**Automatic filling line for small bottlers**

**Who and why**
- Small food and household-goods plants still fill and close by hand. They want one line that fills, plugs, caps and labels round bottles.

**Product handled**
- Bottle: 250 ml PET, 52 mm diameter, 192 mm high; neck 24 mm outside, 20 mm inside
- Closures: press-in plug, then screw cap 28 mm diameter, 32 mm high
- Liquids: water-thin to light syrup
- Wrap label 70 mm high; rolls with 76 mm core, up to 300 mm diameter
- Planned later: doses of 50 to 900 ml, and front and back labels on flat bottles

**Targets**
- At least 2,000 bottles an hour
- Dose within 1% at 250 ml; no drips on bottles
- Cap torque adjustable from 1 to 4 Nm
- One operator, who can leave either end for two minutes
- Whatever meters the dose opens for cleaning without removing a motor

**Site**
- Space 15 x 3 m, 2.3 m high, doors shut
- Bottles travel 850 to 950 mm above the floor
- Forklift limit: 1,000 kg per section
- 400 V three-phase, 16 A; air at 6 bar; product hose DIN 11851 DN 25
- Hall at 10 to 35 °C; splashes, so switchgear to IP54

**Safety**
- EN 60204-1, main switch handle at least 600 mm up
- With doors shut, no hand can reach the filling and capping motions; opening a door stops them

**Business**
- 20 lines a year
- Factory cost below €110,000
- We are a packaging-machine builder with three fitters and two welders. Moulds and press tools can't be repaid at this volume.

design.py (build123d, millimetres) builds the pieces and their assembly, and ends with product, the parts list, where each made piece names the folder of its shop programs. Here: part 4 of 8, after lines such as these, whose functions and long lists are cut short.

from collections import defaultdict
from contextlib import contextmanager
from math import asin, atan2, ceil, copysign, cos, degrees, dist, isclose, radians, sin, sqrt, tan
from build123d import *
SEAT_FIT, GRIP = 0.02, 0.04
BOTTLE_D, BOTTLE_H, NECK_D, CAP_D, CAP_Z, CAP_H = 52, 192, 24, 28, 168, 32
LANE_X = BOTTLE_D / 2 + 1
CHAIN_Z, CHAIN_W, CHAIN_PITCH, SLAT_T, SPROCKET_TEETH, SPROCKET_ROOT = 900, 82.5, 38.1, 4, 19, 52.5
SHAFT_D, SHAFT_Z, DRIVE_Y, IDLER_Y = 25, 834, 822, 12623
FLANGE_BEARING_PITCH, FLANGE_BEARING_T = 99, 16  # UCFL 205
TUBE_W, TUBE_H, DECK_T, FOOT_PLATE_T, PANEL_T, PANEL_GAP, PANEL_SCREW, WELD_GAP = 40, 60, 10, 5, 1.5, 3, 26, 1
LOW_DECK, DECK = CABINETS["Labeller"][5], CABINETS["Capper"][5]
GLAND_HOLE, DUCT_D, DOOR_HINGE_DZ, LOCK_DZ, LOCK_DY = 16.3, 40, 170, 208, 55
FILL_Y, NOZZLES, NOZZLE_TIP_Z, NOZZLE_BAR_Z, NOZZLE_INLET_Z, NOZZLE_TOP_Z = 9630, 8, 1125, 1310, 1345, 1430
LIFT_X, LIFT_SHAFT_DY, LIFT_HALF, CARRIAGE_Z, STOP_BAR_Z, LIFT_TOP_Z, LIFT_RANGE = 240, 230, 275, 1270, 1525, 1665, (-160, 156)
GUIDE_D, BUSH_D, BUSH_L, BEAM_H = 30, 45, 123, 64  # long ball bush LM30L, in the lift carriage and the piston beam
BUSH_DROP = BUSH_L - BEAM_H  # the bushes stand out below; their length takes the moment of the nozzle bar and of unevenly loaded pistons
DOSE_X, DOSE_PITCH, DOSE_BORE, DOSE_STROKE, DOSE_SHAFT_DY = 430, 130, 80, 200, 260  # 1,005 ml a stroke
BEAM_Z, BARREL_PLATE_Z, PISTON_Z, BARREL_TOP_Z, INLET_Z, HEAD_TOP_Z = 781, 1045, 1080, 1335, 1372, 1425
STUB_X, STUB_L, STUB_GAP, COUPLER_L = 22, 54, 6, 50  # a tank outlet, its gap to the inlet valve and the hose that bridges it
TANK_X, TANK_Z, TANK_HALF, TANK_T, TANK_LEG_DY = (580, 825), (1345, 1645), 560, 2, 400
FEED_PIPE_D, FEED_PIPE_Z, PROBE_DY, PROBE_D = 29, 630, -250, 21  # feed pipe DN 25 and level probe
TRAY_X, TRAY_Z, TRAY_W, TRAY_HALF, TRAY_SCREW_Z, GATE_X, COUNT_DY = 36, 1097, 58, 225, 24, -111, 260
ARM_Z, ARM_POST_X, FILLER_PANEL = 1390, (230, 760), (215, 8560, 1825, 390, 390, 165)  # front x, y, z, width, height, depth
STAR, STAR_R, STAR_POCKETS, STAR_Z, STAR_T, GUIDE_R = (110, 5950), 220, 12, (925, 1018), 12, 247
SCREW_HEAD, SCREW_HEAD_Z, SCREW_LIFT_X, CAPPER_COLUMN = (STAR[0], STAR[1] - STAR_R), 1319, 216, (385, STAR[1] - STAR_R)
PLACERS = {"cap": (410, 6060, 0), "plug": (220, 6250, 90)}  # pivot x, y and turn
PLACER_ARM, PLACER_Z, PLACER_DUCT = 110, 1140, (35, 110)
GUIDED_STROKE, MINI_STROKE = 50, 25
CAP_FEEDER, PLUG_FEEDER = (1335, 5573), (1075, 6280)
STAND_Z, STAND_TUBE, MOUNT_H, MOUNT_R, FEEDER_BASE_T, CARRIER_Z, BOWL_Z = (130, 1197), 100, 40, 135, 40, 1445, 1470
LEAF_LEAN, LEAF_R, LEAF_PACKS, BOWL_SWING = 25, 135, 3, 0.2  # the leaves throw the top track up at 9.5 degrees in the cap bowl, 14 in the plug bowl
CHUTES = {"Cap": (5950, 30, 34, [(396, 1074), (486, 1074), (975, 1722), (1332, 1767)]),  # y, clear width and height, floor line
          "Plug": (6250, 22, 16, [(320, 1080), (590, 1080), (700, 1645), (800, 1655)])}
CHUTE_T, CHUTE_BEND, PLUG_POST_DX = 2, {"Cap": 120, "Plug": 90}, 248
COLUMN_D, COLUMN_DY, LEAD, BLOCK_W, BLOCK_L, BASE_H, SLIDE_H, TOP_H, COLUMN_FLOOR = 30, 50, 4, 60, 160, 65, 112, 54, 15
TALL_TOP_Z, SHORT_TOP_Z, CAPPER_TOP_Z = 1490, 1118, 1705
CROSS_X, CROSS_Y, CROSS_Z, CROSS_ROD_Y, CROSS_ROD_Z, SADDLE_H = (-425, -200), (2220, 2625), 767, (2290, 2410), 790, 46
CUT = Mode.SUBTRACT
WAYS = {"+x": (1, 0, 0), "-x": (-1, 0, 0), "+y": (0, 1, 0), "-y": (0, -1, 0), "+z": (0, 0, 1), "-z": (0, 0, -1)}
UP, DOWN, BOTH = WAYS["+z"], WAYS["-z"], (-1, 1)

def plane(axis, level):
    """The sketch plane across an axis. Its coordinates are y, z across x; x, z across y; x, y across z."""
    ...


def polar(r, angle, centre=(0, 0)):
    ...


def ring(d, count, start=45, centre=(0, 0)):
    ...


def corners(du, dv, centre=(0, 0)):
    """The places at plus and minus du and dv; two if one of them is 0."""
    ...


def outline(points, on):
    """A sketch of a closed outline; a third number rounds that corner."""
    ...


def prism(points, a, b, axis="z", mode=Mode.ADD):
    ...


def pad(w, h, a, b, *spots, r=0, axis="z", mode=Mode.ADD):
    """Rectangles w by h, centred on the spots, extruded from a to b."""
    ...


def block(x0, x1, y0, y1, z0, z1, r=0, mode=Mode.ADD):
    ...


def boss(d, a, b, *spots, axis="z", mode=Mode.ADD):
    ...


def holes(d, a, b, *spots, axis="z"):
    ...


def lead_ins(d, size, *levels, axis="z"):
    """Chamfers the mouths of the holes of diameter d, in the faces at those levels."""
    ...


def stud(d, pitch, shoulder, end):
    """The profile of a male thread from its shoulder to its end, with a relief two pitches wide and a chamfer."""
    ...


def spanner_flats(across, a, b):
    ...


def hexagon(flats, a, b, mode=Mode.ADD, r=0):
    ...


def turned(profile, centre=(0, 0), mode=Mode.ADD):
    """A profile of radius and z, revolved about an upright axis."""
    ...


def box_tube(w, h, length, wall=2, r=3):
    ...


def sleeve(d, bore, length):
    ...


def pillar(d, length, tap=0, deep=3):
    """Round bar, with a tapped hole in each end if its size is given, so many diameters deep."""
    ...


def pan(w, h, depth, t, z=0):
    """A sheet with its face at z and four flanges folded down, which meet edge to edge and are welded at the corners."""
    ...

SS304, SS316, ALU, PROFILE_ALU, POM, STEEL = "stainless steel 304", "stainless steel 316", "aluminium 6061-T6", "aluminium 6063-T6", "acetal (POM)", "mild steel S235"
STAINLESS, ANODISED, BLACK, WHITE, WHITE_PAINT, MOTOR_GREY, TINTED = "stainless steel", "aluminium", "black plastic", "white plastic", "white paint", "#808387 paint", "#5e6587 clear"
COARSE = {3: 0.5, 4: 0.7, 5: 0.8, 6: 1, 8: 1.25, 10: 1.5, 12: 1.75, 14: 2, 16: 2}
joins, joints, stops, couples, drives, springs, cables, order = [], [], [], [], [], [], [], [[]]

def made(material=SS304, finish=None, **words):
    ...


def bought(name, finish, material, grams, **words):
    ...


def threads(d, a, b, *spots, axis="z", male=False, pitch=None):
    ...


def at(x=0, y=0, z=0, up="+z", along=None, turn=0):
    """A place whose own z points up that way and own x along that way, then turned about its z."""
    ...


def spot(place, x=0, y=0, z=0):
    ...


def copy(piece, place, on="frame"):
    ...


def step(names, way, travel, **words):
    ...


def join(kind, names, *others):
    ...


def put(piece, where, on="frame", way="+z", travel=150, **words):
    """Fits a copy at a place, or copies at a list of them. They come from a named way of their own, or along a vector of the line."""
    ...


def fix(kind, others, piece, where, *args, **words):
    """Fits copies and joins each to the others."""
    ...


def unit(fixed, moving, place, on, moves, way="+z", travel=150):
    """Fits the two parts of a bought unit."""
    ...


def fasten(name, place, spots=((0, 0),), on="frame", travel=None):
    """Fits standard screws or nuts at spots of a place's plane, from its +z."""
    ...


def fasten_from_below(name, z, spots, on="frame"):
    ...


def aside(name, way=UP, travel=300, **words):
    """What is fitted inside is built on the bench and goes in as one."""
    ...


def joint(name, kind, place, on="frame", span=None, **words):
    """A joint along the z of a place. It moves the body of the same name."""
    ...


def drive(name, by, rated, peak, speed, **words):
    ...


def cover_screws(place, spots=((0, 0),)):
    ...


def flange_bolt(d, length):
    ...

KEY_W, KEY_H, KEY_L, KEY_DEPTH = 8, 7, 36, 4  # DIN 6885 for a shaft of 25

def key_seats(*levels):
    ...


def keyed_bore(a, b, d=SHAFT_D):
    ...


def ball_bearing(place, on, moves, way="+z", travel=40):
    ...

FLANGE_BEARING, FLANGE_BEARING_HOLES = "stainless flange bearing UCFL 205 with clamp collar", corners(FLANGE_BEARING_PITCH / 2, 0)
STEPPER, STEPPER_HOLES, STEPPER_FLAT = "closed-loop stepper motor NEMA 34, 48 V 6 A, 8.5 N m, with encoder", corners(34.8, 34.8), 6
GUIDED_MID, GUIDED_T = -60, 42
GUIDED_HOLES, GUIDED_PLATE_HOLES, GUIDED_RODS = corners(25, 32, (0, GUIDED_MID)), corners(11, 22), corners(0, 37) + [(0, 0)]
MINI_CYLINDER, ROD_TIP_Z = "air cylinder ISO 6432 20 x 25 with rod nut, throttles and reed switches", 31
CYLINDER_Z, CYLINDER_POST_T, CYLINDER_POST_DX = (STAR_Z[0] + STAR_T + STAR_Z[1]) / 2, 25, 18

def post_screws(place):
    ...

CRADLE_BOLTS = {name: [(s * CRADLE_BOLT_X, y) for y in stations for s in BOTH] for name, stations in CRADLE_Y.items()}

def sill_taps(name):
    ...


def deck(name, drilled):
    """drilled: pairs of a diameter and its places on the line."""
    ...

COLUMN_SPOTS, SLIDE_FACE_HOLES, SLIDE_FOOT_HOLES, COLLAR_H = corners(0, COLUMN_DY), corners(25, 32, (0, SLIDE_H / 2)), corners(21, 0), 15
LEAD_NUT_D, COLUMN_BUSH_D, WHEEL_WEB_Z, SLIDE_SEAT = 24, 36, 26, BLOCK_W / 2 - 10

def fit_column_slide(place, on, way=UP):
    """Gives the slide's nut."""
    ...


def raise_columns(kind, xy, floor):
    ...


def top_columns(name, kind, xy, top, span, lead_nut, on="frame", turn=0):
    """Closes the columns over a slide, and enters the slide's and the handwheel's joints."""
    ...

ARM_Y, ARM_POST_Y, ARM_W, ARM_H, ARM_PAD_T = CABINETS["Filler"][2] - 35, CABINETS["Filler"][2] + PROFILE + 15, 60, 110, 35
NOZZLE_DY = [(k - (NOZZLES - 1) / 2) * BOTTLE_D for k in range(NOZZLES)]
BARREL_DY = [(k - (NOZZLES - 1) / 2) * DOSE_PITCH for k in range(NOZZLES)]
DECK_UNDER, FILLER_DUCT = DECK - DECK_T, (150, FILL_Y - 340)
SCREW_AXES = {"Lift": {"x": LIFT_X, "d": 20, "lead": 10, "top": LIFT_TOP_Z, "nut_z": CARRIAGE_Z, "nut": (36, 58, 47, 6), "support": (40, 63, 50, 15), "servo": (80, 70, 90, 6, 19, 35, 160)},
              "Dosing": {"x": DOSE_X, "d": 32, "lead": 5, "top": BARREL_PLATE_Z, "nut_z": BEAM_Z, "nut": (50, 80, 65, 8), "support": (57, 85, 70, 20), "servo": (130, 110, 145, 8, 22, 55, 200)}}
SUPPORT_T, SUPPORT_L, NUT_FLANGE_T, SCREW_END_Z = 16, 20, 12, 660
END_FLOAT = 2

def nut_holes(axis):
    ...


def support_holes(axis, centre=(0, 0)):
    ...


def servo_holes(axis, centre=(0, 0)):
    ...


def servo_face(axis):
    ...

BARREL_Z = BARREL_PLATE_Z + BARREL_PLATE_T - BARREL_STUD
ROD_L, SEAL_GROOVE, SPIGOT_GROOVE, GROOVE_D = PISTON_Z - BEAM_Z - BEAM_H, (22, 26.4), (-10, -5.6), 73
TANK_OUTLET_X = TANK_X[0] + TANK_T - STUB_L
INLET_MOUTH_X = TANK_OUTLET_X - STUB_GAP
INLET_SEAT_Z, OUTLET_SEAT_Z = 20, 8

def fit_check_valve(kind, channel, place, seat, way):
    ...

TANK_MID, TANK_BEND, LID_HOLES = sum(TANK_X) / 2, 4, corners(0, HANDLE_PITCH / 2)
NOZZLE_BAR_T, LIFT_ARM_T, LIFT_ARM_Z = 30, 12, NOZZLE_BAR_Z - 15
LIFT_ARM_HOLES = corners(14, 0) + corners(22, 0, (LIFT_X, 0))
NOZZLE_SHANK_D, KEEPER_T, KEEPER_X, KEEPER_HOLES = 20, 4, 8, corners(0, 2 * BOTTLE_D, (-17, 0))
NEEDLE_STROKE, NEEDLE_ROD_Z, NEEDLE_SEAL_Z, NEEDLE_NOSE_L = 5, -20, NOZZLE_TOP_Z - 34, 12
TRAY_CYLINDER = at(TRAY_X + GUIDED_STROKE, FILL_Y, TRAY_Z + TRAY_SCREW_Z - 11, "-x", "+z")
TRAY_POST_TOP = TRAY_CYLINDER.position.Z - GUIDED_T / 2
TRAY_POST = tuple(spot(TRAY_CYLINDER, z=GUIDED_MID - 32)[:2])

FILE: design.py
def build_screw_axis(axis, name, beam, bridge, shaft_dy, span, fittings=None):
    a, rotor = SCREW_AXES[axis], f"{name} screw"
    place, shafts = at(a["x"], FILL_Y), corners(0, shaft_dy)
    support = unit(f"{axis} screw bearing", f"{axis} screw bearing ring", place * Pos(0, 0, DECK), "frame", rotor)
    fasten("Cap screw M5x25", place * Pos(0, 0, DECK + SUPPORT_T), support_holes(axis))
    guides = put(f"{axis} shaft", [place * Pos(*s, DECK) for s in shafts])
    if axis == "Lift":  # the piston beam's bushes stop on the deck
        fix("clamp", guides[0], "Stop collar", place * Pos(*shafts[0], a["nut_z"] - BUSH_DROP + span[0] - COLLAR_H), travel=700)
    fasten("Cap screw M12x35", place * at(z=DECK_UNDER, up="-z"), shafts)
    with aside(name, travel=1000):
        moving = put(beam, place * Pos(0, 0, a["nut_z"]), name)
        fix("press", moving, "Ball bush", [place * Pos(*s, a["nut_z"] - BUSH_DROP) for s in shafts], name)
        screw, ball_nut_copy = copy(f"{axis} ball screw", place, rotor), copy(f"{axis} ball nut", place * Pos(0, 0, a["nut_z"]), name)
        step([screw, ball_nut_copy], DOWN, 450)
        fasten(f"Cap screw M{a['nut'][3]}x25", place * at(z=a["nut_z"] - NUT_FLANGE_T, up="-z"), nut_holes(axis), name)
    join("clamp", support[1], screw)
    if fittings:
        fittings()
        join("press", ball_bearing(place * Pos(0, 0, a["top"] + END_FLOAT), "frame", rotor)[1], screw)
    put(bridge, place * Pos(0, 0, a["top"]), travel=300)
    fasten("Cap screw M12x35", place * Pos(0, 0, a["top"] + 17), shafts, travel=80)
    coupling = fix("clamp", screw, f"{axis} coupling", place, rotor, DOWN, 40)
    put(f"{axis} servo mount", place * Rot(0, 0, 90 * (axis == "Dosing")), way=DOWN, travel=100)
    motor = unit(f"{axis} servo", f"{axis} servo shaft", place * at(z=servo_face(axis), turn=90), "frame", rotor, DOWN, 70)
    join("clamp", coupling, motor[1])
    flange = place * at(z=servo_face(axis) - 10, up="-z")
    if axis == "Dosing":
        put("Long flange bolt", [flange * Pos(*s) for s in servo_holes(axis)], travel=132)
    else:
        fasten("Cap screw M6x110", flange, servo_holes(axis))
    joint(name, "slide", place * Pos(0, 0, a["nut_z"]), span=span, **({"after": {"drip tray": -GUIDED_STROKE}} if fittings else {}))
    joint(rotor, "hinge", place * Pos(0, 0, DECK))
    couples.append({"follows": rotor, "drive": name, "ratio": -360 / a["lead"], "between": [screw, ball_nut_copy], "unit": True})
    return motor


def fit_lift_stop_bar():
    put("Lift stop bar", at(LIFT_X, FILL_Y, STOP_BAR_Z), travel=250)
    fasten("Set screw M8x10", at(LIFT_X - GUIDE_D / 2 - 10, FILL_Y, STOP_BAR_Z, "-x"), corners(LIFT_SHAFT_DY, 0))


def weld_filler_deck():
    legs = fix("weld", "Filler deck-1", "Cabinet post", [at(TANK_MID, FILL_Y + s * TANK_LEG_DY, DECK, turn=90) for s in BOTH])  # two more of them carry the tank
    fix("weld", "Filler deck-1", "Arm post", [at(x, ARM_POST_Y, DECK) for x in ARM_POST_X])
    with aside("tank"):
        front = fix("weld", legs, "Tank front", at(0, FILL_Y))
        fix("weld", front, "Tank shell", at(0, FILL_Y), way="+x", travel=300)
        pipe = fix("weld", [front, "Filler deck-1"], "Feed pipe", at(TANK_MID, FILL_Y, FEED_PIPE_Z), way=DOWN)
        fix("weld", front, "Tank outlet", [at(TANK_OUTLET_X, FILL_Y + y, INLET_Z, "+x") for y in BARREL_DY], way="-z", travel=60)
    fix("weld", pipe, "Feed valve", at(TANK_MID, FILL_Y, FEED_PIPE_Z), way=DOWN)

def build_filler():
    motor = build_screw_axis("Dosing", "pistons", "Piston beam", "Barrel plate", DOSE_SHAFT_DY, (DECK + BUSH_DROP - BEAM_Z, DOSE_STROKE))
    drive("pistons", motor, 8100, 24000, 160, brake=True)
    for k, y in enumerate(BARREL_DY):
        place = at(DOSE_X, FILL_Y + y)
        put("Piston rod", place * Pos(0, 0, BEAM_Z + BEAM_H), "pistons", travel=320)
        put("Piston", place * Pos(0, 0, PISTON_Z), "pistons")
        put("Barrel seal", place * Pos(0, 0, PISTON_Z + sum(SEAL_GROOVE) / 2), "pistons")
        barrel = put("Barrel", place * Pos(0, 0, BARREL_Z))
        hose = put("Inlet hose", at(INLET_MOUTH_X + (STUB_GAP - COUPLER_L) / 2, FILL_Y + y, INLET_Z, "+x", "+z"), way="-z", travel=30)
        with aside(f"valve tee {k + 1}"):
            tee = put("Valve tee", place * Pos(0, 0, BARREL_TOP_Z))
            inlet = fit_check_valve("Inlet", k + 1, at(INLET_MOUTH_X, FILL_Y + y, INLET_Z, "-x"), INLET_SEAT_Z, "-z")
            join("weld", [inlet, fit_check_valve("Outlet", k + 1, place * Pos(0, 0, HEAD_TOP_Z), OUTLET_SEAT_Z, "+z")], tee)
            put("Barrel seal", place * Pos(0, 0, BARREL_TOP_Z + sum(SPIGOT_GROOVE) / 2), way=DOWN)
        order[-1][-1]["aside"] = {hose: [COUPLER_L / 2, 0, 0]}
        join("clamp", hose, inlet)  # pushed forward off the tank's outlet; then both its bands are tightened
        fix("clamp", [barrel, tee], "Barrel clamp", place * Pos(0, 0, BARREL_TOP_Z), in_place="opened")
    with aside("tank lid"):
        cover = fix("rests", "Tank shell-1", "Tank lid", lid := at(TANK_MID, FILL_Y, TANK_Z[1] + PANEL_T))
        put("Guard handle", lid)
        cover_screws(lid * at(z=-PANEL_T, up="-z"), LID_HOLES)
        fix("clamp", cover, "Level probe", lid * Pos(0, PROBE_DY), travel=300)
    put("Tray post", at(*TRAY_POST))
    fasten("Cap screw M8x25", at(*TRAY_POST, DECK_UNDER, "-z"), corners(0, 25))
    with aside("drip tray"):
        pair = [copy("Guided cylinder", TRAY_CYLINDER), copy("Guided cylinder yoke", TRAY_CYLINDER * Pos(0, 0, GUIDED_STROKE), "drip tray")]
        step(pair, UP, 100)
        with aside("neck comb", WAYS["-x"]):
            fix("weld", put("Drip tray", at(TRAY_X - TRAY_W / 2, FILL_Y, TRAY_Z), "drip tray"), "Neck comb", at(0, FILL_Y), "drip tray", "-x")
        put("Cover screw with thread lock", [at(TRAY_X - PANEL_T, FILL_Y + s * 22, TRAY_Z + TRAY_SCREW_Z, "-x") for s in BOTH], "drip tray", travel=10)
    fasten("Cap screw M6x65", at(*TRAY_POST, TRAY_POST_TOP + GUIDED_T), corners(0, 25))
    joint("drip tray", "slide", TRAY_CYLINDER, span=(-GUIDED_STROKE, 0))
    drive("drip tray", pair, 225, 290, 300)
    motor = build_screw_axis("Lift", "nozzle lift", "Lift carriage", "Lift top beam", LIFT_SHAFT_DY, LIFT_RANGE, fit_lift_stop_bar)
    drive("nozzle lift", motor, 1350, 4000, 400, brake=True)
    for s in BOTH:
        put("Lift arm", at(0, FILL_Y + s * (LIFT_HALF + LIFT_ARM_T / 2), LIFT_ARM_Z), "nozzle lift", (0, s, 0))
    with aside("nozzle bar", WAYS["-x"]):
        put("Nozzle bar", at(0, FILL_Y, NOZZLE_BAR_Z), "nozzle lift")
        for k, y in enumerate(NOZZLE_DY):
            place, needle = at(0, FILL_Y + y, turn=180), f"needle {k + 1}"
            with aside(f"nozzle {k + 1}"):
                body = put("Nozzle body", place, "nozzle lift")
                fix("weld", body, "Nozzle barb", place, "nozzle lift", "+x")
            fix("press", body, "Needle seal", place * Pos(0, 0, NEEDLE_SEAL_Z), "nozzle lift")
            pair = unit("Needle cylinder", "Needle cylinder rod", place * Pos(0, 0, NOZZLE_TOP_Z), "nozzle lift", needle)
            put("Nozzle needle", place, needle, DOWN, 320)
            joint(needle, "slide", place * at(z=NOZZLE_TOP_Z, up="-z"), "nozzle lift", (0, NEEDLE_STROKE))
            drive(needle, pair, 115, 140, 100)
        put("Nozzle keeper", under := at(0, FILL_Y, NOZZLE_BAR_Z - NOZZLE_BAR_T), "nozzle lift", "-x", 30)
        fasten("Button screw M6x16", under * at(z=-KEEPER_T, up="-z"), KEEPER_HOLES, "nozzle lift")
    for s, up in zip(BOTH, ("-y", "+y")):
        fasten("Cap screw M8x25", at(0, FILL_Y + s * (LIFT_HALF + LIFT_ARM_T), LIFT_ARM_Z, up, "+x"), LIFT_ARM_HOLES, "nozzle lift")


# ---------------------------------------------------------------- capper

INDEXER, INDEXER_HOLES = "cam indexer, 12 stops, with worm gearbox and brake motor 400 V 0.25 kW and dwell sensor", corners(70, 55)
STAR_SHAFT_Z, STAR_KEY_Z, STAR_HOLES, STAR_SPIGOT = (630, 1005), (665, 943), ring(80, 3, 0), 50
DEAD_PLATE_Z, DEAD_PLATE_T, GUIDE_W = 891.5, 8, 30  # the dead plate takes the thrust of the placers and the screwing head
DEAD_PLATE_EDGE, REBATE_W, REBATE_H = CHAIN_W / 2 + 1 - STAR[0], 6, 5  # beside the chain it is rebated over the wear strip
GUIDE_POSTS = {"Front": corners(0, 225, (-150, STAR[1])), "Rear": [polar(GUIDE_R + GUIDE_W / 2, a, STAR) for a in (-80, 15, 95)]}
GUIDE_POST_D, DEAD_PLATE_HOLES = 20, [(x - STAR[0], y - STAR[1]) for x, y in GUIDE_POSTS["Rear"]]
# The clamp's V jaw meets the bottle after 20 of its 25 stroke. It slides between the rear guides, which keep it from turning
CLAMP_REACH, JAW_W, JAW_L, JAW_ROOT, JAW_H = 20, 46, 42, 22, STAR_Z[1] - STAR_Z[0] - STAR_T - 1
BOTTLE_CLAMP = at(SCREW_HEAD[0], SCREW_HEAD[1] - BOTTLE_D / 2 / sin(radians(45)) - JAW_ROOT - ROD_TIP_Z - CLAMP_REACH, CYLINDER_Z, "+y")
CHUTE_POSTS, CAPPER_DUCT = [(floor[0][0] + 9, y) for y, _, _, floor in CHUTES.values()] + [(CHUTES["Plug"][3][0][0] + 9 + PLUG_POST_DX, CHUTES["Plug"][0])], (530, 5600)
PLACER_POST_X, SWING_HOLES, SWING_ARM_Z, SWING_ARM_T = GUIDED_T / 2 + 12.5, GUIDED_PLATE_HOLES[::3], 1198, 14


@bought(INDEXER, MOTOR_GREY, "cast iron", 26000, threads=threads(10, 0, -20, *INDEXER_HOLES))
def make_indexer():
    with BuildPart() as p:
        pad(180, 150, -175, 0, r=12)
        block(90, 175, -100, 10, -165, -55, r=12)
        boss(70, -125, -100, (132, -110), axis="y")
        boss(124, -380, -125, (132, -110), axis="y")
        holes(45.2, -80, 0)
        holes(10, -20, 0, *INDEXER_HOLES)
    return p.part


@bought(INDEXER, "steel", "steel C45", 680)
def make_indexer_output():
    with BuildPart() as p:
        boss(45, -80, 0)
        keyed_bore(-80, 0)
    return p.part


@made()
def make_star_shaft():
    with BuildPart() as p:
        boss(SHAFT_D, *STAR_SHAFT_Z)
        chamfer(p.edges().filter_by(GeomType.CIRCLE), 1)
        key_seats(*STAR_KEY_Z)
        holes(8, STAR_SHAFT_Z[1] - 25, STAR_SHAFT_Z[1])
    return p.part


@made(ALU)
def make_star_hub():
    low, high = STAR_Z
    with BuildPart() as p:
        boss(STAR_SPIGOT, low, high + STAR_T)
        boss(105, low + STAR_T, high)
        holes(SHAFT_D, low, STAR_SHAFT_Z[1])
        keyed_bore(low, low + KEY_L + 1)
        holes(9, low, high + STAR_T)
        holes(8, low + STAR_T, low + STAR_T + 20, *STAR_HOLES)
        holes(8, high - 20, high, *STAR_HOLES)
        chamfer([face.outer_wire().edge() for face in (p.faces().sort_by(Axis.Z)[k] for k in (0, -1))], 1)
    return p.part


@made(POM, WHITE)
def make_star_plate():
    rim, flare = STAR_R + 14, degrees(asin(STAR[0] / STAR_R))
    apex = STAR_R - BOTTLE_D / 2 + LANE_X - LANE_X / sin(radians(flare))
    with BuildPart() as p:  # the pockets are flared, so that at the dwell one flank runs along the lane, at the entry and at the exit
        boss(2 * rim, 0, STAR_T)
        for angle in range(0, 360, 360 // STAR_POCKETS):
            root = polar(apex, angle)
            prism([(*root, LANE_X), *[polar(2 * BOTTLE_D, angle + s * flare, root) for s in BOTH]], 0, STAR_T, mode=CUT)
        fillet([edge for edge in p.edges().filter_by(Axis.Z) if isclose(dist(tuple(edge.center())[:2], (0, 0)), rim, abs_tol=0.01)], 8)
        holes(STAR_SPIGOT + 0.2, 0, STAR_T)
        holes(9, 0, STAR_T, *STAR_HOLES)
    return p.part


@made(POM, WHITE)
def make_front_star_guide():
    with BuildPart() as p:
        block(-260, -LANE_X, STAR[1] - 265, STAR[1] + 265, 0, STAR_T, r=20)
        holes(2 * GUIDE_R, 0, STAR_T, STAR)
        holes(9, 0, STAR_T, *GUIDE_POSTS["Front"])
    return p.part


@made(POM, WHITE)
def make_rear_star_guide():
    with BuildPart() as p:
        boss(2 * (GUIDE_R + GUIDE_W), 0, STAR_T, STAR)
        holes(2 * GUIDE_R, 0, STAR_T, STAR)
        block(-300, LANE_X, STAR[1] - 300, STAR[1] + 300, 0, STAR_T, mode=CUT)
        holes(9, 0, STAR_T, *GUIDE_POSTS["Rear"])
    return p.part


@made()
def make_guide_spacer():
    return sleeve(16, 9, STAR_Z[1] - STAR_Z[0] - STAR_T)


@made()
def make_dead_plate():
    with BuildPart() as p:
        boss(2 * (GUIDE_R + GUIDE_W), 0, DEAD_PLATE_T)
        holes(2 * STAR_R - 64, 0, DEAD_PLATE_T)
        block(-300, DEAD_PLATE_EDGE, -300, 300, 0, DEAD_PLATE_T, mode=CUT)
        block(DEAD_PLATE_EDGE, DEAD_PLATE_EDGE + REBATE_W, -300, 300, 0, REBATE_H, mode=CUT)
        holes(GUIDE_POST_D, 0, DEAD_PLATE_T, *DEAD_PLATE_HOLES)
    return p.part


@made()
def make_guide_post():
    return pillar(GUIDE_POST_D, STAR_Z[0] - DECK, 8, 3.5)  # those of the rear guides carry the dead plate too


@made("rubber PU", "black rubber", threads=threads(8, 0, 18))
def make_bottle_clamp_pad():
    half, mouth = JAW_W / 2, JAW_L - JAW_ROOT
    with BuildPart() as p:
        prism([(-half, 0), (half, 0), (half, JAW_L), (mouth, JAW_L), (0, JAW_ROOT, 10), (-mouth, JAW_L), (-half, JAW_L)], -JAW_H / 2, JAW_H / 2, "y")
        holes(8, 0, 18)
    return p.part


@made(ALU)
def make_placer_post():
    with BuildPart() as p:
        pad(25, 80, DECK, PLACER_Z - GUIDED_STROKE - 16)
        holes(6, -12.5, 12.5, *[(y, z + PLACER_Z - GUIDED_STROKE) for y, z in GUIDED_HOLES[::3]], axis="x")
        holes(8, DECK, DECK + 24, *corners(0, 25))
    return p.part


SWING_ACTUATOR = "rack-and-pinion rotary actuator 20, 90 degrees, table on a crossed-roller bearing for 35 N m of tilt, with throttles and reed switches"
SWING_L, SWING_H, SWING_TABLE_D, SWING_SPIGOT, SWING_PIN = 110, 48, 36, (14, 4), (0, -13)


@bought(SWING_ACTUATOR, ANODISED, ALU, 800)
def make_swing_actuator():
    with BuildPart() as p:
        pad(60, SWING_L, 0, SWING_H, r=4)
        holes(SWING_TABLE_D + 0.1, 20, SWING_H)
        holes(6.6, 0, 6, *SWING_HOLES)
        holes(11, 6, SWING_H, *SWING_HOLES)
    return p.part


@bought(SWING_ACTUATOR, "steel", "steel C45", 200, threads=threads(8, SWING_ARM_Z - PLACER_Z + 3, SWING_ARM_Z - PLACER_Z - 14))
def make_swing_actuator_shaft():
    top = SWING_ARM_Z - PLACER_Z
    with BuildPart() as p:  # the table, with its spigot and driving pin
        boss(SWING_TABLE_D, 20, top)
        boss(SWING_SPIGOT[0] - 0.03, top, top + 3)
        boss(4.97, top, top + 8, SWING_PIN)
        holes(8, top - 14, top + 3)
    return p.part


@made(ALU)
def make_swing_arm():
    with BuildPart() as p:
        block(-15, 15, -PLACER_ARM - 12, 18, 0, SWING_ARM_T, r=6)
        holes(9, 0, SWING_ARM_T)
        holes(SWING_SPIGOT[0], 0, SWING_SPIGOT[1])
        holes(5, 0, SWING_ARM_T, SWING_PIN)
        holes(8, 0, SWING_ARM_T, (0, -PLACER_ARM))
        for d in (5, 8, SWING_SPIGOT[0]):
            lead_ins(d, 0.5, 0)
        holes(8, -9, 15, (-PLACER_ARM, SWING_ARM_T / 2), axis="x")
    return p.part


VACUUM_STEM = (7.96, 35, 90)


@made()
def make_vacuum_head():
    d, foot, top = VACUUM_STEM
    with BuildPart() as p:  # its nose carries the cup and presses the closure home; a push-in connector for tube 8 grips the stem
        turned([(2.5, 0), (4, 0), (4, 12), (8, 12), (8, 32), (6, foot), (d / 2, foot), (d / 2, top), (2.5, top)])
    return p.part


@bought("suction cup 16 for a nipple of 8, food grade", "#1468c8 rubber", "silicone", 1)
def make_suction_cup():
    with BuildPart() as p:  # its lip stands 3 ahead of the nose, so the cap's dome presses it back by 1.5
        turned([(3.7, 12), (3.7, 3), (4.6, 2), (7.2, -3), (8, -3), (6, 3), (6, 12)])
    return p.part


HEAD_PLATE_T, HEAD_HALF, HEAD_COVER_H, FAN_Z = 15, 80, 143, 75
FAN_HOLES = corners(41, 41, (0, FAN_Z))[::3]
# The head runs on two shafts in long ball bushes, which take the moment of its weight and of the capping thrust; the cylinder between them only pushes, through a floating joint
HEAD_SHAFT_D, HEAD_SHAFT_L, HEAD_SHAFTS, HEAD_BUSH_D, HEAD_BUSH_L = 20, CROSS_X[1] - CROSS_X[0], corners(0, 40), 32, 80  # LM20L
HEAD_REACH, HEAD_ARM_L, HEAD_ARM_Z = SCREW_LIFT_X - SCREW_HEAD[0], CAPPER_COLUMN[0] - BLOCK_W / 2 - SCREW_LIFT_X, SCREW_HEAD_Z + 60
CAPPING_CYLINDER = "air cylinder ISO 6432 25 x 50 with floating joint, throttles, pilot-operated check valve and reed switches"
CYLINDER_NOSE, CYLINDER_CAP_R, CYLINDER_PORTS, CHECK_VALVE_L, ROD_PITCH, JOINT_SEAT = 22, 16, (-9, -110), 32, 1.25, HEAD_ARM_Z + HEAD_BUSH_L / 2 - SCREW_HEAD_Z


@made(ALU, threads=threads(22, HEAD_BUSH_L / 2, HEAD_BUSH_L / 2 - CYLINDER_NOSE, pitch=1.5))
def make_capping_arm():
    half = HEAD_BUSH_L / 2
    with BuildPart() as p:
        prism([(-24, -64, 12), (26, -64, 12), (HEAD_ARM_L, -50, 4), (HEAD_ARM_L, 50, 4), (26, 64, 12), (-24, 64, 12)], -half, half)
        holes(HEAD_BUSH_D - GRIP, -half, half, *HEAD_SHAFTS)
        lead_ins(HEAD_BUSH_D - GRIP, 1, half)
        holes(22, -half, half)  # ISO 6432 nose
        holes(30, -half, half - CYLINDER_NOSE)
        holes(6, HEAD_ARM_L - 28, HEAD_ARM_L, *[(y, z - SLIDE_H / 2) for y, z in SLIDE_FACE_HOLES], axis="x")
    return p.part


@bought("long linear ball bush LM20L, 20 x 32 x 80, sealed", "steel", "bearing steel 100Cr6", 180)
def make_long_ball_bush():
    return sleeve(HEAD_BUSH_D, HEAD_SHAFT_D + 0.04, HEAD_BUSH_L)


@made("hardened shaft steel", "chrome")
def make_guide_shaft():
    return pillar(HEAD_SHAFT_D, HEAD_SHAFT_L)  # two guide the capping head, and two the label head's cross slide


@bought(CAPPING_CYLINDER, STAINLESS, SS304, 285, threads=threads(22, 0, CYLINDER_NOSE, male=True, pitch=1.5))
def make_capping_cylinder():
    r = CYLINDER_CAP_R
    with BuildPart() as p:  # the check valve on its rod side keeps the head up when the air is dumped
        turned([(0, -119), (r, -119), (r, -101), (13.5, -101), (13.5, -18), (r, -18), (r, 0), (11, 0), (11, CYLINDER_NOSE), (5.05, CYLINDER_NOSE), (5.05, -70), (0, -70)])
        boss(14, r - 3, r + CHECK_VALVE_L, (0, CYLINDER_PORTS[0]), axis="y")
        boss(11, -22, 0, (r + CHECK_VALVE_L / 2, CYLINDER_PORTS[0]), axis="x")
    return p.part


@bought(CAPPING_CYLINDER, "chrome", SS304, 165, threads=threads(10, JOINT_SEAT, JOINT_SEAT + HEAD_PLATE_T, male=True, pitch=ROD_PITCH))
def make_capping_cylinder_rod():
    with BuildPart() as p:
        boss(10, -70, JOINT_SEAT + HEAD_PLATE_T)
        hexagon(17, 36, JOINT_SEAT)
        boss(20, JOINT_SEAT - 38, JOINT_SEAT - 12)
    return p.part


THRUST_BORE, THRUST_D, THRUST_W = 20, 35, 4  # AXK 2035: leads the capping thrust from the holder into the plate, past the motor


@bought("needle thrust bearing AXK 2035 with two washers AS 2035", "steel", "bearing steel 100Cr6", 22)
def make_spindle_thrust_bearing():
    return sleeve(THRUST_D, THRUST_BORE + 0.1, THRUST_W)


@made(ALU, threads=threads(10, 0, -HEAD_PLATE_T, (HEAD_REACH, 0), pitch=ROD_PITCH))
def make_capping_plate():
    with BuildPart() as p:
        block(-HEAD_HALF, HEAD_REACH + 28, -HEAD_HALF, HEAD_HALF, -HEAD_PLATE_T, 0, r=4)
        holes(73.1, -3, 0)  # NEMA 34
        holes(THRUST_BORE + 2, -HEAD_PLATE_T, 0)
        holes(6, -HEAD_PLATE_T, 0, *STEPPER_HOLES)
        holes(10, -HEAD_PLATE_T, 0, (HEAD_REACH, 0))
        holes(HEAD_SHAFT_D - GRIP, -HEAD_PLATE_T, 0, *[(HEAD_REACH, y) for _, y in HEAD_SHAFTS])
        for a in (-HEAD_HALF, HEAD_HALF - 12):
            holes(6, a, a + 12, (0, -HEAD_PLATE_T / 2), axis="y")
    return p.part


@made()
def make_capping_cover():
    half, wide = HEAD_HALF + PANEL_T, 76
    with BuildPart() as p:
        pan(2 * wide, 2 * half, HEAD_COVER_H + HEAD_PLATE_T, PANEL_T, HEAD_COVER_H)
        block(-wide, wide, -HEAD_HALF, HEAD_HALF, -HEAD_PLATE_T, 0.5, mode=CUT)
        with BuildSketch(plane("y", -HEAD_HALF)):
            with Locations((0, FAN_Z)):
                for r in (44, 33, 22):
                    Circle(r)
                    Circle(r - 7, mode=CUT)
                Rectangle(100, 6, mode=CUT)
                Rectangle(6, 100, mode=CUT)
        extrude(amount=PANEL_T, mode=CUT)
        holes(6.6, -half, half, (0, -HEAD_PLATE_T / 2), axis="y")
        holes(5.5, -half, 0, *FAN_HOLES, axis="y")
        holes(GLAND_HOLE, 0, half, (0, FAN_Z), axis="y")
    return p.part


@bought("axial fan 92 x 25, 24 V 3 W, with thread inserts", BLACK, "PBT-GF30", 95, threads=threads(5, -HEAD_HALF, 25 - HEAD_HALF, *FAN_HOLES, axis="y"))
def make_cooling_fan():
    with BuildPart() as p:
        pad(92, 92, -HEAD_HALF, 25 - HEAD_HALF, (0, FAN_Z), r=4, axis="y")
        holes(88, -HEAD_HALF, 5 - HEAD_HALF, (0, FAN_Z), axis="y")
        holes(22, -HEAD_HALF, 25 - HEAD_HALF, *ring(62, 7, 0, (0, FAN_Z)), axis="y")
        holes(5, -HEAD_HALF, 25 - HEAD_HALF, *FAN_HOLES, axis="y")
    return p.part


CHUCK_Z, CHUCK_H, HOLDER_Z, HOLDER_H, HOLDER_COLLAR, HOLDER_ROOM, HOLDER_SEAT, INSERT_H = 1122, 53, 1190, 110, (30, 62), 68, 87, 34
# Cone clutch in the holder, in the holder's heights. The spring presses the cone into the cup, which slips at 0.6 N m when screwed right out, 2.3 as set, and 5 right in
CUP_THREAD, CUP_PITCH, CUP_FLANGE, CUP_TOP, CUP_LOCK_Z, CONE_Z, CONE_R, CONE_ANGLE, CONE_PLAY = 40, 1.5, (-11.5, -5.5), 18, 10, (4, 21), 16.5, 15, 0.2
CLUTCH_JOURNAL_D, CLUTCH_HEX, CLUTCH_HEX_R, CLUTCH_HEX_Z, CLUTCH_STEM_D, CLUTCH_FOOT = 16, 17, 3.5, (8, 27), 20, CHUCK_Z + CHUCK_H - HOLDER_Z
CLUTCH_SPRING = {"wire": 4, "outer": 29, "active_coils": 4, "free_length": 40.5, "fitted_length": 36}  # 36 N/mm
CLUTCH_HEAD_Z = CONE_Z[1] + CLUTCH_SPRING["fitted_length"]


@made(threads=threads(CUP_THREAD, 0, 27, pitch=CUP_PITCH))
def make_chuck_holder():
    r, core, neck, top = CUP_THREAD / 2, (CUP_THREAD - CUP_PITCH) / 2, THRUST_BORE / 2, HOLDER_H + THRUST_W + 2
    with BuildPart() as p:
        turned([(r, 0), (28, 0), (28, 88), (THRUST_D / 2, 92), (THRUST_D / 2, HOLDER_H), (neck, HOLDER_H), (neck, top - 1), (neck - 1, top),
                (7, top), (7, HOLDER_SEAT), (0, HOLDER_SEAT), (0, HOLDER_ROOM), (core, HOLDER_ROOM), (core, 27), (r, 27)])
        turned([(r, z) for r, levels in ((27, HOLDER_COLLAR), (31, HOLDER_COLLAR[::-1])) for z in levels])
        holes(8, 0, 18, (0, HOLDER_H - 9), axis="x")
        holes(8, 0, 29, (0, CUP_LOCK_Z), axis="x")
    return p.part


def on_cone(z):
    return CONE_R - (CUP_TOP - z) * tan(radians(CONE_ANGLE)), z


@made(threads=threads(CUP_THREAD, CUP_FLANGE[1], CUP_TOP, male=True, pitch=CUP_PITCH))
def make_clutch_cup():
    (low, high), bore = CUP_FLANGE, CLUTCH_JOURNAL_D / 2
    with BuildPart() as p:
        turned([(bore, low), (26, low), (26, high), *stud(CUP_THREAD, CUP_PITCH, high, CUP_TOP), on_cone(CUP_TOP), on_cone(1), (bore + 0.5, 1), (bore, 0.5)])
        spanner_flats(46, low, high)
    return p.part


@made("phenolic laminate", "#6b4a2b plastic")
def make_clutch_cone():
    low, high = CONE_Z
    with BuildPart() as p:
        turned([(0, low), on_cone(low), on_cone(CUP_TOP), (CONE_R, high), (0, high)])
        hexagon(CLUTCH_HEX + CONE_PLAY, low, high, CUT, CLUTCH_HEX_R)
    return p.part


@made()
def make_clutch_spring():
    outer = CLUTCH_SPRING["outer"]
    return sleeve(outer, outer - 2 * CLUTCH_SPRING["wire"], CLUTCH_SPRING["fitted_length"])


@made("bronze CuAl10", "bronze", threads=threads(12, CLUTCH_FOOT, CLUTCH_FOOT - 14, male=True))
def make_clutch_spindle():
    journal, stem, tip, head = CLUTCH_JOURNAL_D / 2 - 0.03, CLUTCH_STEM_D / 2, CLUTCH_FOOT - 14, CLUTCH_HEAD_Z
    with BuildPart() as p:  # its pivot takes the capping thrust, so that this doesn't add to the torque
        turned([(0, tip), *reversed(stud(12, COARSE[12], CLUTCH_FOOT, tip)), (journal, CLUTCH_FOOT), (journal, CLUTCH_HEX_Z[1]), (stem, CLUTCH_HEX_Z[1]), (stem, head),
                (15, head), (15, head + 6), (4, head + 6), (4, HOLDER_ROOM - 0.5), (3.5, HOLDER_ROOM), (0, HOLDER_ROOM)])
        hexagon(CLUTCH_HEX, *CLUTCH_HEX_Z, r=CLUTCH_HEX_R)
    return p.part


@made(ALU, threads=threads(12, CHUCK_H, INSERT_H))
def make_cap_chuck():
    with BuildPart() as p:
        turned([(19, 0), (24, 0, 1), (24, CHUCK_H - 8), (16, CHUCK_H), (6, CHUCK_H), (6, INSERT_H), (19, INSERT_H)])
    return p.part


@made("rubber PU", "#b8412c rubber")
def make_chuck_insert():
    with BuildPart() as p:
        turned([(CAP_D / 2 + 2, 0), (19.04, 0), (19.04, INSERT_H), (CAP_D / 2 - 2, INSERT_H)])
    return p.part


def placer(name):
    x, y, turn = PLACERS[name]
    return at(x, y, turn=turn)


def placer_duct(name):
    return tuple(spot(placer(name), *PLACER_DUCT)[:2])


@made()
def make_capper_deck():
    posts = [tuple(spot(placer(name), PLACER_POST_X, s * 25)[:2]) for name in PLACERS for s in BOTH] + post_screws(BOTTLE_CLAMP)
    return deck("Capper", [(6, sill_taps("Capper")), (9, posts + GUIDE_POSTS["Front"] + GUIDE_POSTS["Rear"] + CRADLE_BOLTS["Capper"]),
                           (14, corners(0, FLANGE_BEARING_PITCH / 2, STAR)), (11, CHUTE_POSTS + corners(70, 55, STAR) + corners(0, COLUMN_DY, CAPPER_COLUMN)), (DUCT_D, [STAR, CAPPER_DUCT, *map(placer_duct, PLACERS)])])


def fit_indexer():
    axis = at(*STAR)
    motor = unit("Indexer", "Indexer output", axis * Pos(0, 0, DECK_UNDER), "frame", "star wheel", DOWN, 50)
    fasten("Cap screw M10x25", axis * Pos(0, 0, DECK), INDEXER_HOLES)
    joint("star wheel", "hinge", axis * at(z=DECK, up="-z"))
    drive("star wheel", motor, 60, 120, 60, brake=True)


def build_star_wheel():
    axis, wheel = at(*STAR), "star wheel"
    with aside("star shaft"):
        shaft = put("Star shaft", axis, wheel)
        join("clamp", unit("Flange bearing", "Flange bearing ring", seat := axis * at(z=DECK, turn=90), "frame", wheel, travel=320)[1], shaft)
        put("Key", [axis * Pos(0, 0, z) for z in STAR_KEY_Z], wheel, "+x")
    fasten("Bolt M14x25", seat * Pos(0, 0, FLANGE_BEARING_T), FLANGE_BEARING_HOLES)
    with aside("dead plate"):
        fix("weld", put("Guide post", [at(*s, DECK) for s in GUIDE_POSTS["Rear"]]), "Dead plate", axis * Pos(0, 0, DEAD_PLATE_Z))
    fasten_from_below("Cap screw M8x25", DECK_UNDER, GUIDE_POSTS["Rear"])
    with aside(wheel):
        put("Star hub", axis, wheel)
        for z, way in zip(STAR_Z, (DOWN, UP)):
            put("Star plate", axis * Pos(0, 0, z), wheel, way)
        put("Flange bolt", [axis * face * Pos(*s) for face in (at(z=STAR_Z[0], up="-z"), at(z=STAR_Z[1] + STAR_T)) for s in STAR_HOLES], wheel, travel=27)
    fasten("Bolt M8x45", axis * Pos(0, 0, STAR_Z[1] + STAR_T), on=wheel)
    put("Guide post", [at(*s, DECK) for s in GUIDE_POSTS["Front"]])
    fasten_from_below("Cap screw M8x25", DECK_UNDER, GUIDE_POSTS["Front"])
    for side, spots in GUIDE_POSTS.items():
        put(f"{side} star guide", at(z=STAR_Z[0]))
        put("Guide spacer", [at(*s, STAR_Z[0] + STAR_T) for s in spots])
        put(f"{side} star guide", at(z=STAR_Z[1]))
        put("Long flange bolt", [at(*s, STAR_Z[1] + STAR_T) for s in spots])


def vacuum_head_z(name):
    _, _, clear, floor = CHUTES[name.capitalize()]
    return floor[0][1] + clear - 2 + GUIDED_STROKE


def build_placer(name):
    place, lift, swing = placer(name), f"{name} placer lift", f"{name} placer swing"
    top = place * Pos(0, 0, PLACER_Z)
    with aside(f"{name} placer"):
        put("Placer post", place * Pos(PLACER_POST_X, 0))
        cylinder = [copy("Guided cylinder", top * Pos(0, 0, -GUIDED_STROKE)), copy("Guided cylinder yoke", top, lift)]
        step(cylinder, UP, 150)
        fasten("Cap screw M6x65", top * at(-GUIDED_T / 2, 0, -GUIDED_STROKE, "-x"), [(-y, z) for y, z in GUIDED_HOLES[::3]])
        actuator = unit("Swing actuator", "Swing actuator shaft", top, lift, swing)
        fasten("Button screw M6x16", top * Pos(0, 0, 6), SWING_HOLES, lift)
        put("Swing arm", place * Pos(0, 0, SWING_ARM_Z), swing)
        fasten("Cap screw M8x25", place * Pos(0, 0, SWING_ARM_Z + SWING_ARM_T), on=swing)
        nose = place * Pos(0, -PLACER_ARM, vacuum_head_z(name))
        fix("press", put("Vacuum head", nose, swing, DOWN), "Suction cup", nose, swing, DOWN)
        fasten("Set screw M8x10", place * at(VACUUM_STEM[0] / 2 + 10, -PLACER_ARM, SWING_ARM_Z + SWING_ARM_T / 2, "+x"), on=swing)
    fasten("Cap screw M8x25", place * at(PLACER_POST_X, 0, DECK_UNDER, "-z"), corners(0, 25))
    joint(lift, "slide", top, span=(-GUIDED_STROKE, 0))
    joint(swing, "hinge", top * at(up="-z"), lift, (0, 90))
    drive(lift, cylinder, 225, 290, 300)
    drive(swing, actuator, 1.8, 2.2, 400)


def build_capping_head():
    height, lift, spindle, clutch, slide_z = "capping height", "capping stroke", "capping spindle", "capping clutch", HEAD_ARM_Z - SLIDE_H / 2
    axis, span = at(*SCREW_HEAD, SCREW_HEAD_Z), (-40, CAPPER_TOP_Z - TOP_H - SLIDE_H - slide_z)
    posts = raise_columns("Capper", CAPPER_COLUMN, DECK)
    fix("clamp", posts[0], "Stop collar", at(*CAPPER_COLUMN, slide_z + span[0] - COLLAR_H) * Pos(*COLUMN_SPOTS[0]), travel=600)
    with aside("capping head", travel=600):
        lead_nut = fit_column_slide(at(*CAPPER_COLUMN, slide_z, turn=180), height)
        arm = put("Capping arm", guide := at(SCREW_LIFT_X, SCREW_HEAD[1], HEAD_ARM_Z), height)
        fix("press", arm, "Long ball bush", [guide * Pos(*s, -HEAD_BUSH_L / 2) for s in HEAD_SHAFTS], height)
        fasten("Cap screw M6x65", at(CAPPER_COLUMN[0] + SLIDE_SEAT, SCREW_HEAD[1], slide_z, "+x"), SLIDE_FACE_HOLES, height)
        cylinder = unit("Capping cylinder", "Capping cylinder rod", stroke := guide * at(z=HEAD_BUSH_L / 2, up="-z", turn=-90), height, lift, UP)
        with aside("capping plate", DOWN, HEAD_SHAFT_L):
            plate = put("Capping plate", axis, lift)
            fix("press", plate, "Guide shaft", [axis * Pos(HEAD_REACH, y, -HEAD_PLATE_T) for _, y in HEAD_SHAFTS], lift)
        motor = unit("Stepper", "Stepper shaft", axis, lift, spindle)
        fasten("Cap screw M6x25", axis * Pos(0, 0, 10), STEPPER_HOLES, lift, 130)
        with aside("capping cover"):
            fix("snap", put("Capping cover", axis, lift), "Cable gland", axis * at(0, HEAD_HALF + PANEL_T, FAN_Z, "+y"), lift)
            put("Cooling fan", axis, lift, DOWN)
            fasten("Cap screw M5x25", axis * at(y=-HEAD_HALF - PANEL_T, up="-y"), FAN_HOLES, lift)
        for s, up in zip(BOTH, ("-y", "+y")):
            put("Cover screw with thread lock", axis * at(0, s * (HEAD_HALF + PANEL_T), -HEAD_PLATE_T / 2, up), lift, travel=10)
        put("Spindle thrust bearing", at(*SCREW_HEAD, HOLDER_Z + HOLDER_H), spindle, DOWN, 40)
        put("Chuck holder", holder := at(*SCREW_HEAD, HOLDER_Z), spindle, DOWN)
        fasten("Set screw M8x10", holder * at(STEPPER_FLAT + 10, 0, HOLDER_H - 9, "+x"), on=spindle)
        put("Clutch spindle", holder, clutch, DOWN)
        put("Clutch spring", holder * Pos(0, 0, CONE_Z[1]), clutch, DOWN)
        friction = [put("Clutch cone", holder, clutch, DOWN), put("Clutch cup", holder, spindle, DOWN)]
        fasten("Set screw M8x10", holder * at(CUP_THREAD / 2 + 10, 0, CUP_LOCK_Z, "+x"), on=spindle)
        fix("press", put("Cap chuck", at(*SCREW_HEAD, CHUCK_Z), clutch, DOWN), "Chuck insert", at(*SCREW_HEAD, CHUCK_Z), clutch, DOWN)
    top_columns(height, "Tall", CAPPER_COLUMN, CAPPER_TOP_Z, span, lead_nut)
    joint(lift, "slide", stroke, height, (0, GUIDED_STROKE))
    joint(spindle, "hinge", axis * at(up="-z"), lift)
    joint(clutch, "hinge", holder * at(up="-z"), spindle, holds_by=friction)
    drive(lift, cylinder, 225, 290, 300)
    drive(spindle, motor, 5, 8.5, 1800)


# ---------------------------------------------------------------- bowl feeders

FEEDERS = {"Cap": (CAP_FEEDER, 436, 1492), "Plug": (PLUG_FEEDER, 344, 1466)}  # place, diameter of the drive, top of its cover
STAND_TURN, STAND_FEET, STAND_T = degrees(atan2(PLUG_FEEDER[1] - CAP_FEEDER[1], PLUG_FEEDER[0] - CAP_FEEDER[0])), ring(400, 3), 15
FEEDER_BASE_Z = STAND_Z[1] + MOUNT_H
FEEDER_FLOOR_Z, MOUNTS, MAGNET_HOLES = FEEDER_BASE_Z + FEEDER_BASE_T, ring(2 * MOUNT_R, 3, 60), corners(30, 0)
COIL_LEAD_Y = -70
LEAF_T, LEAF_HALF, LEAF_Z, COVER_STEP, STAY_X = 6, 64, (FEEDER_FLOOR_Z + CARRIER_Z) / 2, 16, 1236  # the leaves tune the cap bowl to about 62 Hz, the plug bowl to 100
SPRING_BLOCK_H, MAGNET_Z, CARRIER_D, COVER_PLAY = 38, FEEDER_FLOOR_Z - 6, 2 * LEAF_R + 60, 0.4
CARRIER_RELIEF = (270, 1.5)  # the carrier's middle is relieved, so the centre bolt clamps the bowl on a ring of radius 135 and more


@made()
def make_feeder_column():
    return box_tube(STAND_TUBE, STAND_TUBE, STAND_Z[1] - STAND_Z[0] - 2 * STAND_T, 4, 8)


@made(finish="dark grey paint")
def make_feeder_tie():
    return box_tube(STAND_TUBE, STAND_TUBE, dist(CAP_FEEDER, PLUG_FEEDER) - STAND_TUBE, 4, 8)


def feeder_table(name, feet=()):
    with BuildPart() as p:
        boss(FEEDERS[name][1] + 10, -STAND_T, 0)
        holes(11, -STAND_T, 0, *MOUNTS)
        if feet:
            holes(16, -STAND_T, 0, *feet)
    return p.part

@made()
def make_feeder_stand_plate():
    return feeder_table("Cap", STAND_FEET)  # the cap feeder's table, and the base of each column


@made()
def make_plug_feeder_table():
    return feeder_table("Plug")


@bought("rubber mount 50 x 40, stud and nut M10", "black rubber", "rubber NR", 140, threads=threads(10, 0, 12) + threads(10, MOUNT_H, MOUNT_H + 20, male=True))
def make_rubber_mount():
    with BuildPart() as p:
        boss(50, 0, MOUNT_H)
        boss(10, MOUNT_H, MOUNT_H + 20)
        holes(10, 0, 12)
    return p.part


def leaf_places():
    """x is radial, y runs up the leaf and z is square to it."""
    return [Rot(0, 0, 360 * k / LEAF_PACKS) * Pos(LEAF_R, 0, LEAF_Z) * Rot(90 + LEAF_LEAN, 0, 0) for k in range(LEAF_PACKS)]


def spring_block_outlines(side):
    """The blocks that stand on the base (side 1) or hang from the carrier (-1)"""
    points = [(LEAF_R + x, y) for x, y in ((-24, -10), (24, -10), (24, 32), (-24, 32))]
    return [[(*tuple(Vector(x, side * y).rotate(Axis.Z, 360 * k / LEAF_PACKS))[:2], 4) for x, y in points] for k in range(LEAF_PACKS)]


def leaf_seats(side):
    """Where the leaves are bolted to those blocks; z points into the block."""
    return [place * Rot(90 - 90 * side, 0, 0) * Pos(0, -LEAF_HALF, LEAF_T / 2) for place in leaf_places()]


def cut_leaf_seats(side):
    with Locations(*leaf_seats(side)):
        Box(50, 36, 20, align=(Align.CENTER, Align.CENTER, Align.MAX), mode=CUT)
        Cylinder(4, 24, align=(Align.CENTER, Align.CENTER, Align.MIN), mode=CUT)


def feeder_casting(name, stock=0):
    """The counterweight, with that much stock on its rim and underside."""
    with BuildPart() as p:
        boss(FEEDERS[name][1] + 2 * stock, FEEDER_BASE_Z - stock, FEEDER_FLOOR_Z)
        for points in spring_block_outlines(1):
            prism(points, FEEDER_FLOOR_Z, FEEDER_FLOOR_Z + SPRING_BLOCK_H)
        fillet(p.faces().filter_by(Plane.XY).sort_by(Axis.Z)[1].inner_wires().edges(), 5)
    return p.part


MAGNET_SEAT = [(-56, -32, 12), (56, -32, 12), (56, 32, 12), (-56, 32, 12)]


def feeder_base(name):
    d = FEEDERS[name][1]
    with BuildPart() as p:
        add(feeder_casting(name))
        add(Pos(0, 0, FEEDER_FLOOR_Z - COVER_STEP) * sleeve(d, d - 2 * PANEL_T - COVER_PLAY, COVER_STEP), mode=CUT)
        cut_leaf_seats(1)
        prism(MAGNET_SEAT, MAGNET_Z, FEEDER_FLOOR_Z, mode=CUT)
        holes(10, FEEDER_BASE_Z, FEEDER_BASE_Z + 25, *MOUNTS)
        holes(9, FEEDER_BASE_Z, FEEDER_FLOOR_Z, *MAGNET_HOLES)
        holes(16, FEEDER_BASE_Z, FEEDER_FLOOR_Z, (0, COIL_LEAD_Y))
        holes(10, MAGNET_Z - 22, MAGNET_Z)  # for an eye bolt
        for a in (-d / 2, d / 2 - 14):
            holes(6, a, a + 14, (0, FEEDER_FLOOR_Z - COVER_STEP / 2), axis="x")
    return p.part


@made("cast iron", "dark grey paint")
def make_cap_feeder_base():
    return feeder_base("Cap")


@made("cast iron", "dark grey paint")
def make_plug_feeder_base():
    return feeder_base("Plug")


def feeder_cover(name):
    _, d, top = FEEDERS[name]
    with BuildPart() as p:
        boss(d, FEEDER_FLOOR_Z - COVER_STEP, top)
        holes(d - 2 * PANEL_T, FEEDER_FLOOR_Z - COVER_STEP, top)
        holes(6.6, -d, d, (0, FEEDER_FLOOR_Z - COVER_STEP / 2), axis="x")
    return p.part


@made()
def make_cap_feeder_cover():
    return feeder_cover("Cap")


@made()
def make_plug_feeder_cover():
    return feeder_cover("Plug")


@made(finish="dark grey paint")
def make_cover_grip():
    return pillar(25, 125)


@made(ALU)
def make_bowl_carrier():
    relief, depth = CARRIER_RELIEF
    with BuildPart() as p:
        boss(CARRIER_D, CARRIER_Z, BOWL_Z)
        for points in spring_block_outlines(-1):
            prism(points, CARRIER_Z - SPRING_BLOCK_H, CARRIER_Z)
        cut_leaf_seats(-1)
        holes(relief, BOWL_Z - depth, BOWL_Z)
        holes(12, CARRIER_Z, BOWL_Z)
        holes(9, CARRIER_Z, BOWL_Z, *MAGNET_HOLES)
        holes(15, CARRIER_Z + 12, BOWL_Z, *MAGNET_HOLES)
    return p.part


@bought("flange bolt DIN 6921 M12 x 65, A2, with locking ribs and thread lock", STAINLESS, SS304, 80, threads=threads(12, -35, -65, male=True))
def make_bowl_bolt():
    return flange_bolt(12, 65)


@made("spring steel", "blackened steel")
def make_leaf_spring():
    with BuildPart() as p:
        pad(40, 2 * LEAF_HALF + 28, -LEAF_T / 2, LEAF_T / 2, r=3)
        holes(8.5, -LEAF_T, LEAF_T, *corners(0, LEAF_HALF))
    return p.part


VIBRATOR, ARMATURE_H, AIR_GAP = "vibrator electromagnet 230 V 300 W with armature", 40, 1


@bought(VIBRATOR, "black paint", STEEL, 5200, threads=threads(8, MAGNET_Z, MAGNET_Z + 16, *MAGNET_HOLES))
def make_feeder_magnet():
    with BuildPart() as p:
        pad(96, 50, MAGNET_Z, CARRIER_Z - ARMATURE_H - AIR_GAP)
        pad(66, 86, FEEDER_FLOOR_Z + 35, FEEDER_FLOOR_Z + 115, r=12)
        holes(8, MAGNET_Z, MAGNET_Z + 16, *MAGNET_HOLES)
    return p.part


@bought(VIBRATOR, "black paint", STEEL, 1450, threads=threads(8, CARRIER_Z, CARRIER_Z - 16, *MAGNET_HOLES))
def make_feeder_armature():
    with BuildPart() as p:
        pad(96, 50, CARRIER_Z - ARMATURE_H, CARRIER_Z)
        holes(8, CARRIER_Z - 16, CARRIER_Z, *MAGNET_HOLES)
    return p.part


def spiral(section, start, end, mode=Mode.ADD):
    """Sweeps a section of radius and z, a function of the angle, round the z axis, half a turn at most at a time."""
    count = ceil((end - start) / 180)
    for k in range(count):
        angles = [start + (end - start) * (k + i / 12) / count for i in range(13)]
        loft([outline(section(a), Plane.XZ.rotated((0, 0, a))) for a in angles], mode=mode)


def selector(middle, floor, start, width):
    """A groove that veers off the track: closures that lie on their side follow it back into the bowl, and upright ones bridge it"""
    sections = []
    for turn, inward, depth in ((0, 0, 0.5), (8, 0, 3), (16, 0.6 * width, 3), (24, 3 * width, 3)):
        r, z = middle(start + turn) - inward, floor(start + turn)
        sections.append(outline([(r - width / 2, z - depth), (r + width / 2, z - depth), (r + width / 2, z + 2), (r - width / 2, z + 2)], Plane.XZ.rotated((0, 0, start + turn))))
    loft(sections, ruled=True, mode=CUT)


BOWL_HUB_Z, BOWL_FOOT_R, TRACK_END = 1515, {"Cap": 150, "Plug": 215}, 1170  # the track ends on the +y side, after three and a half turns
CAP_SELECTOR = (920, 955)  # the angles of the track between which the caps are sorted
# Just before the chute a laser looks down on each closure. Where it finds the hollow in place of the crown, a jet through a notch in the wall blows the closure back into the bowl
SORTERS = {"Cap": (78, 375, 1766, 22), "Plug": (165, 254, 1651, 10)}  # angle, radius and level of the closure's foot, and the jet's height over it
JET_D, JET_WALL, JET_BEND, JET_TIP, JET_LEG, JET_NOTCH = 8, 2, 16, 24, 52, 18


def sorter(name):
    """On the jet's axis over the closure, in its bowl's coordinates; x points outward."""
    angle, r, floor, jet = SORTERS[name]
    return at(turn=angle) * Pos(r, 0, floor + jet)
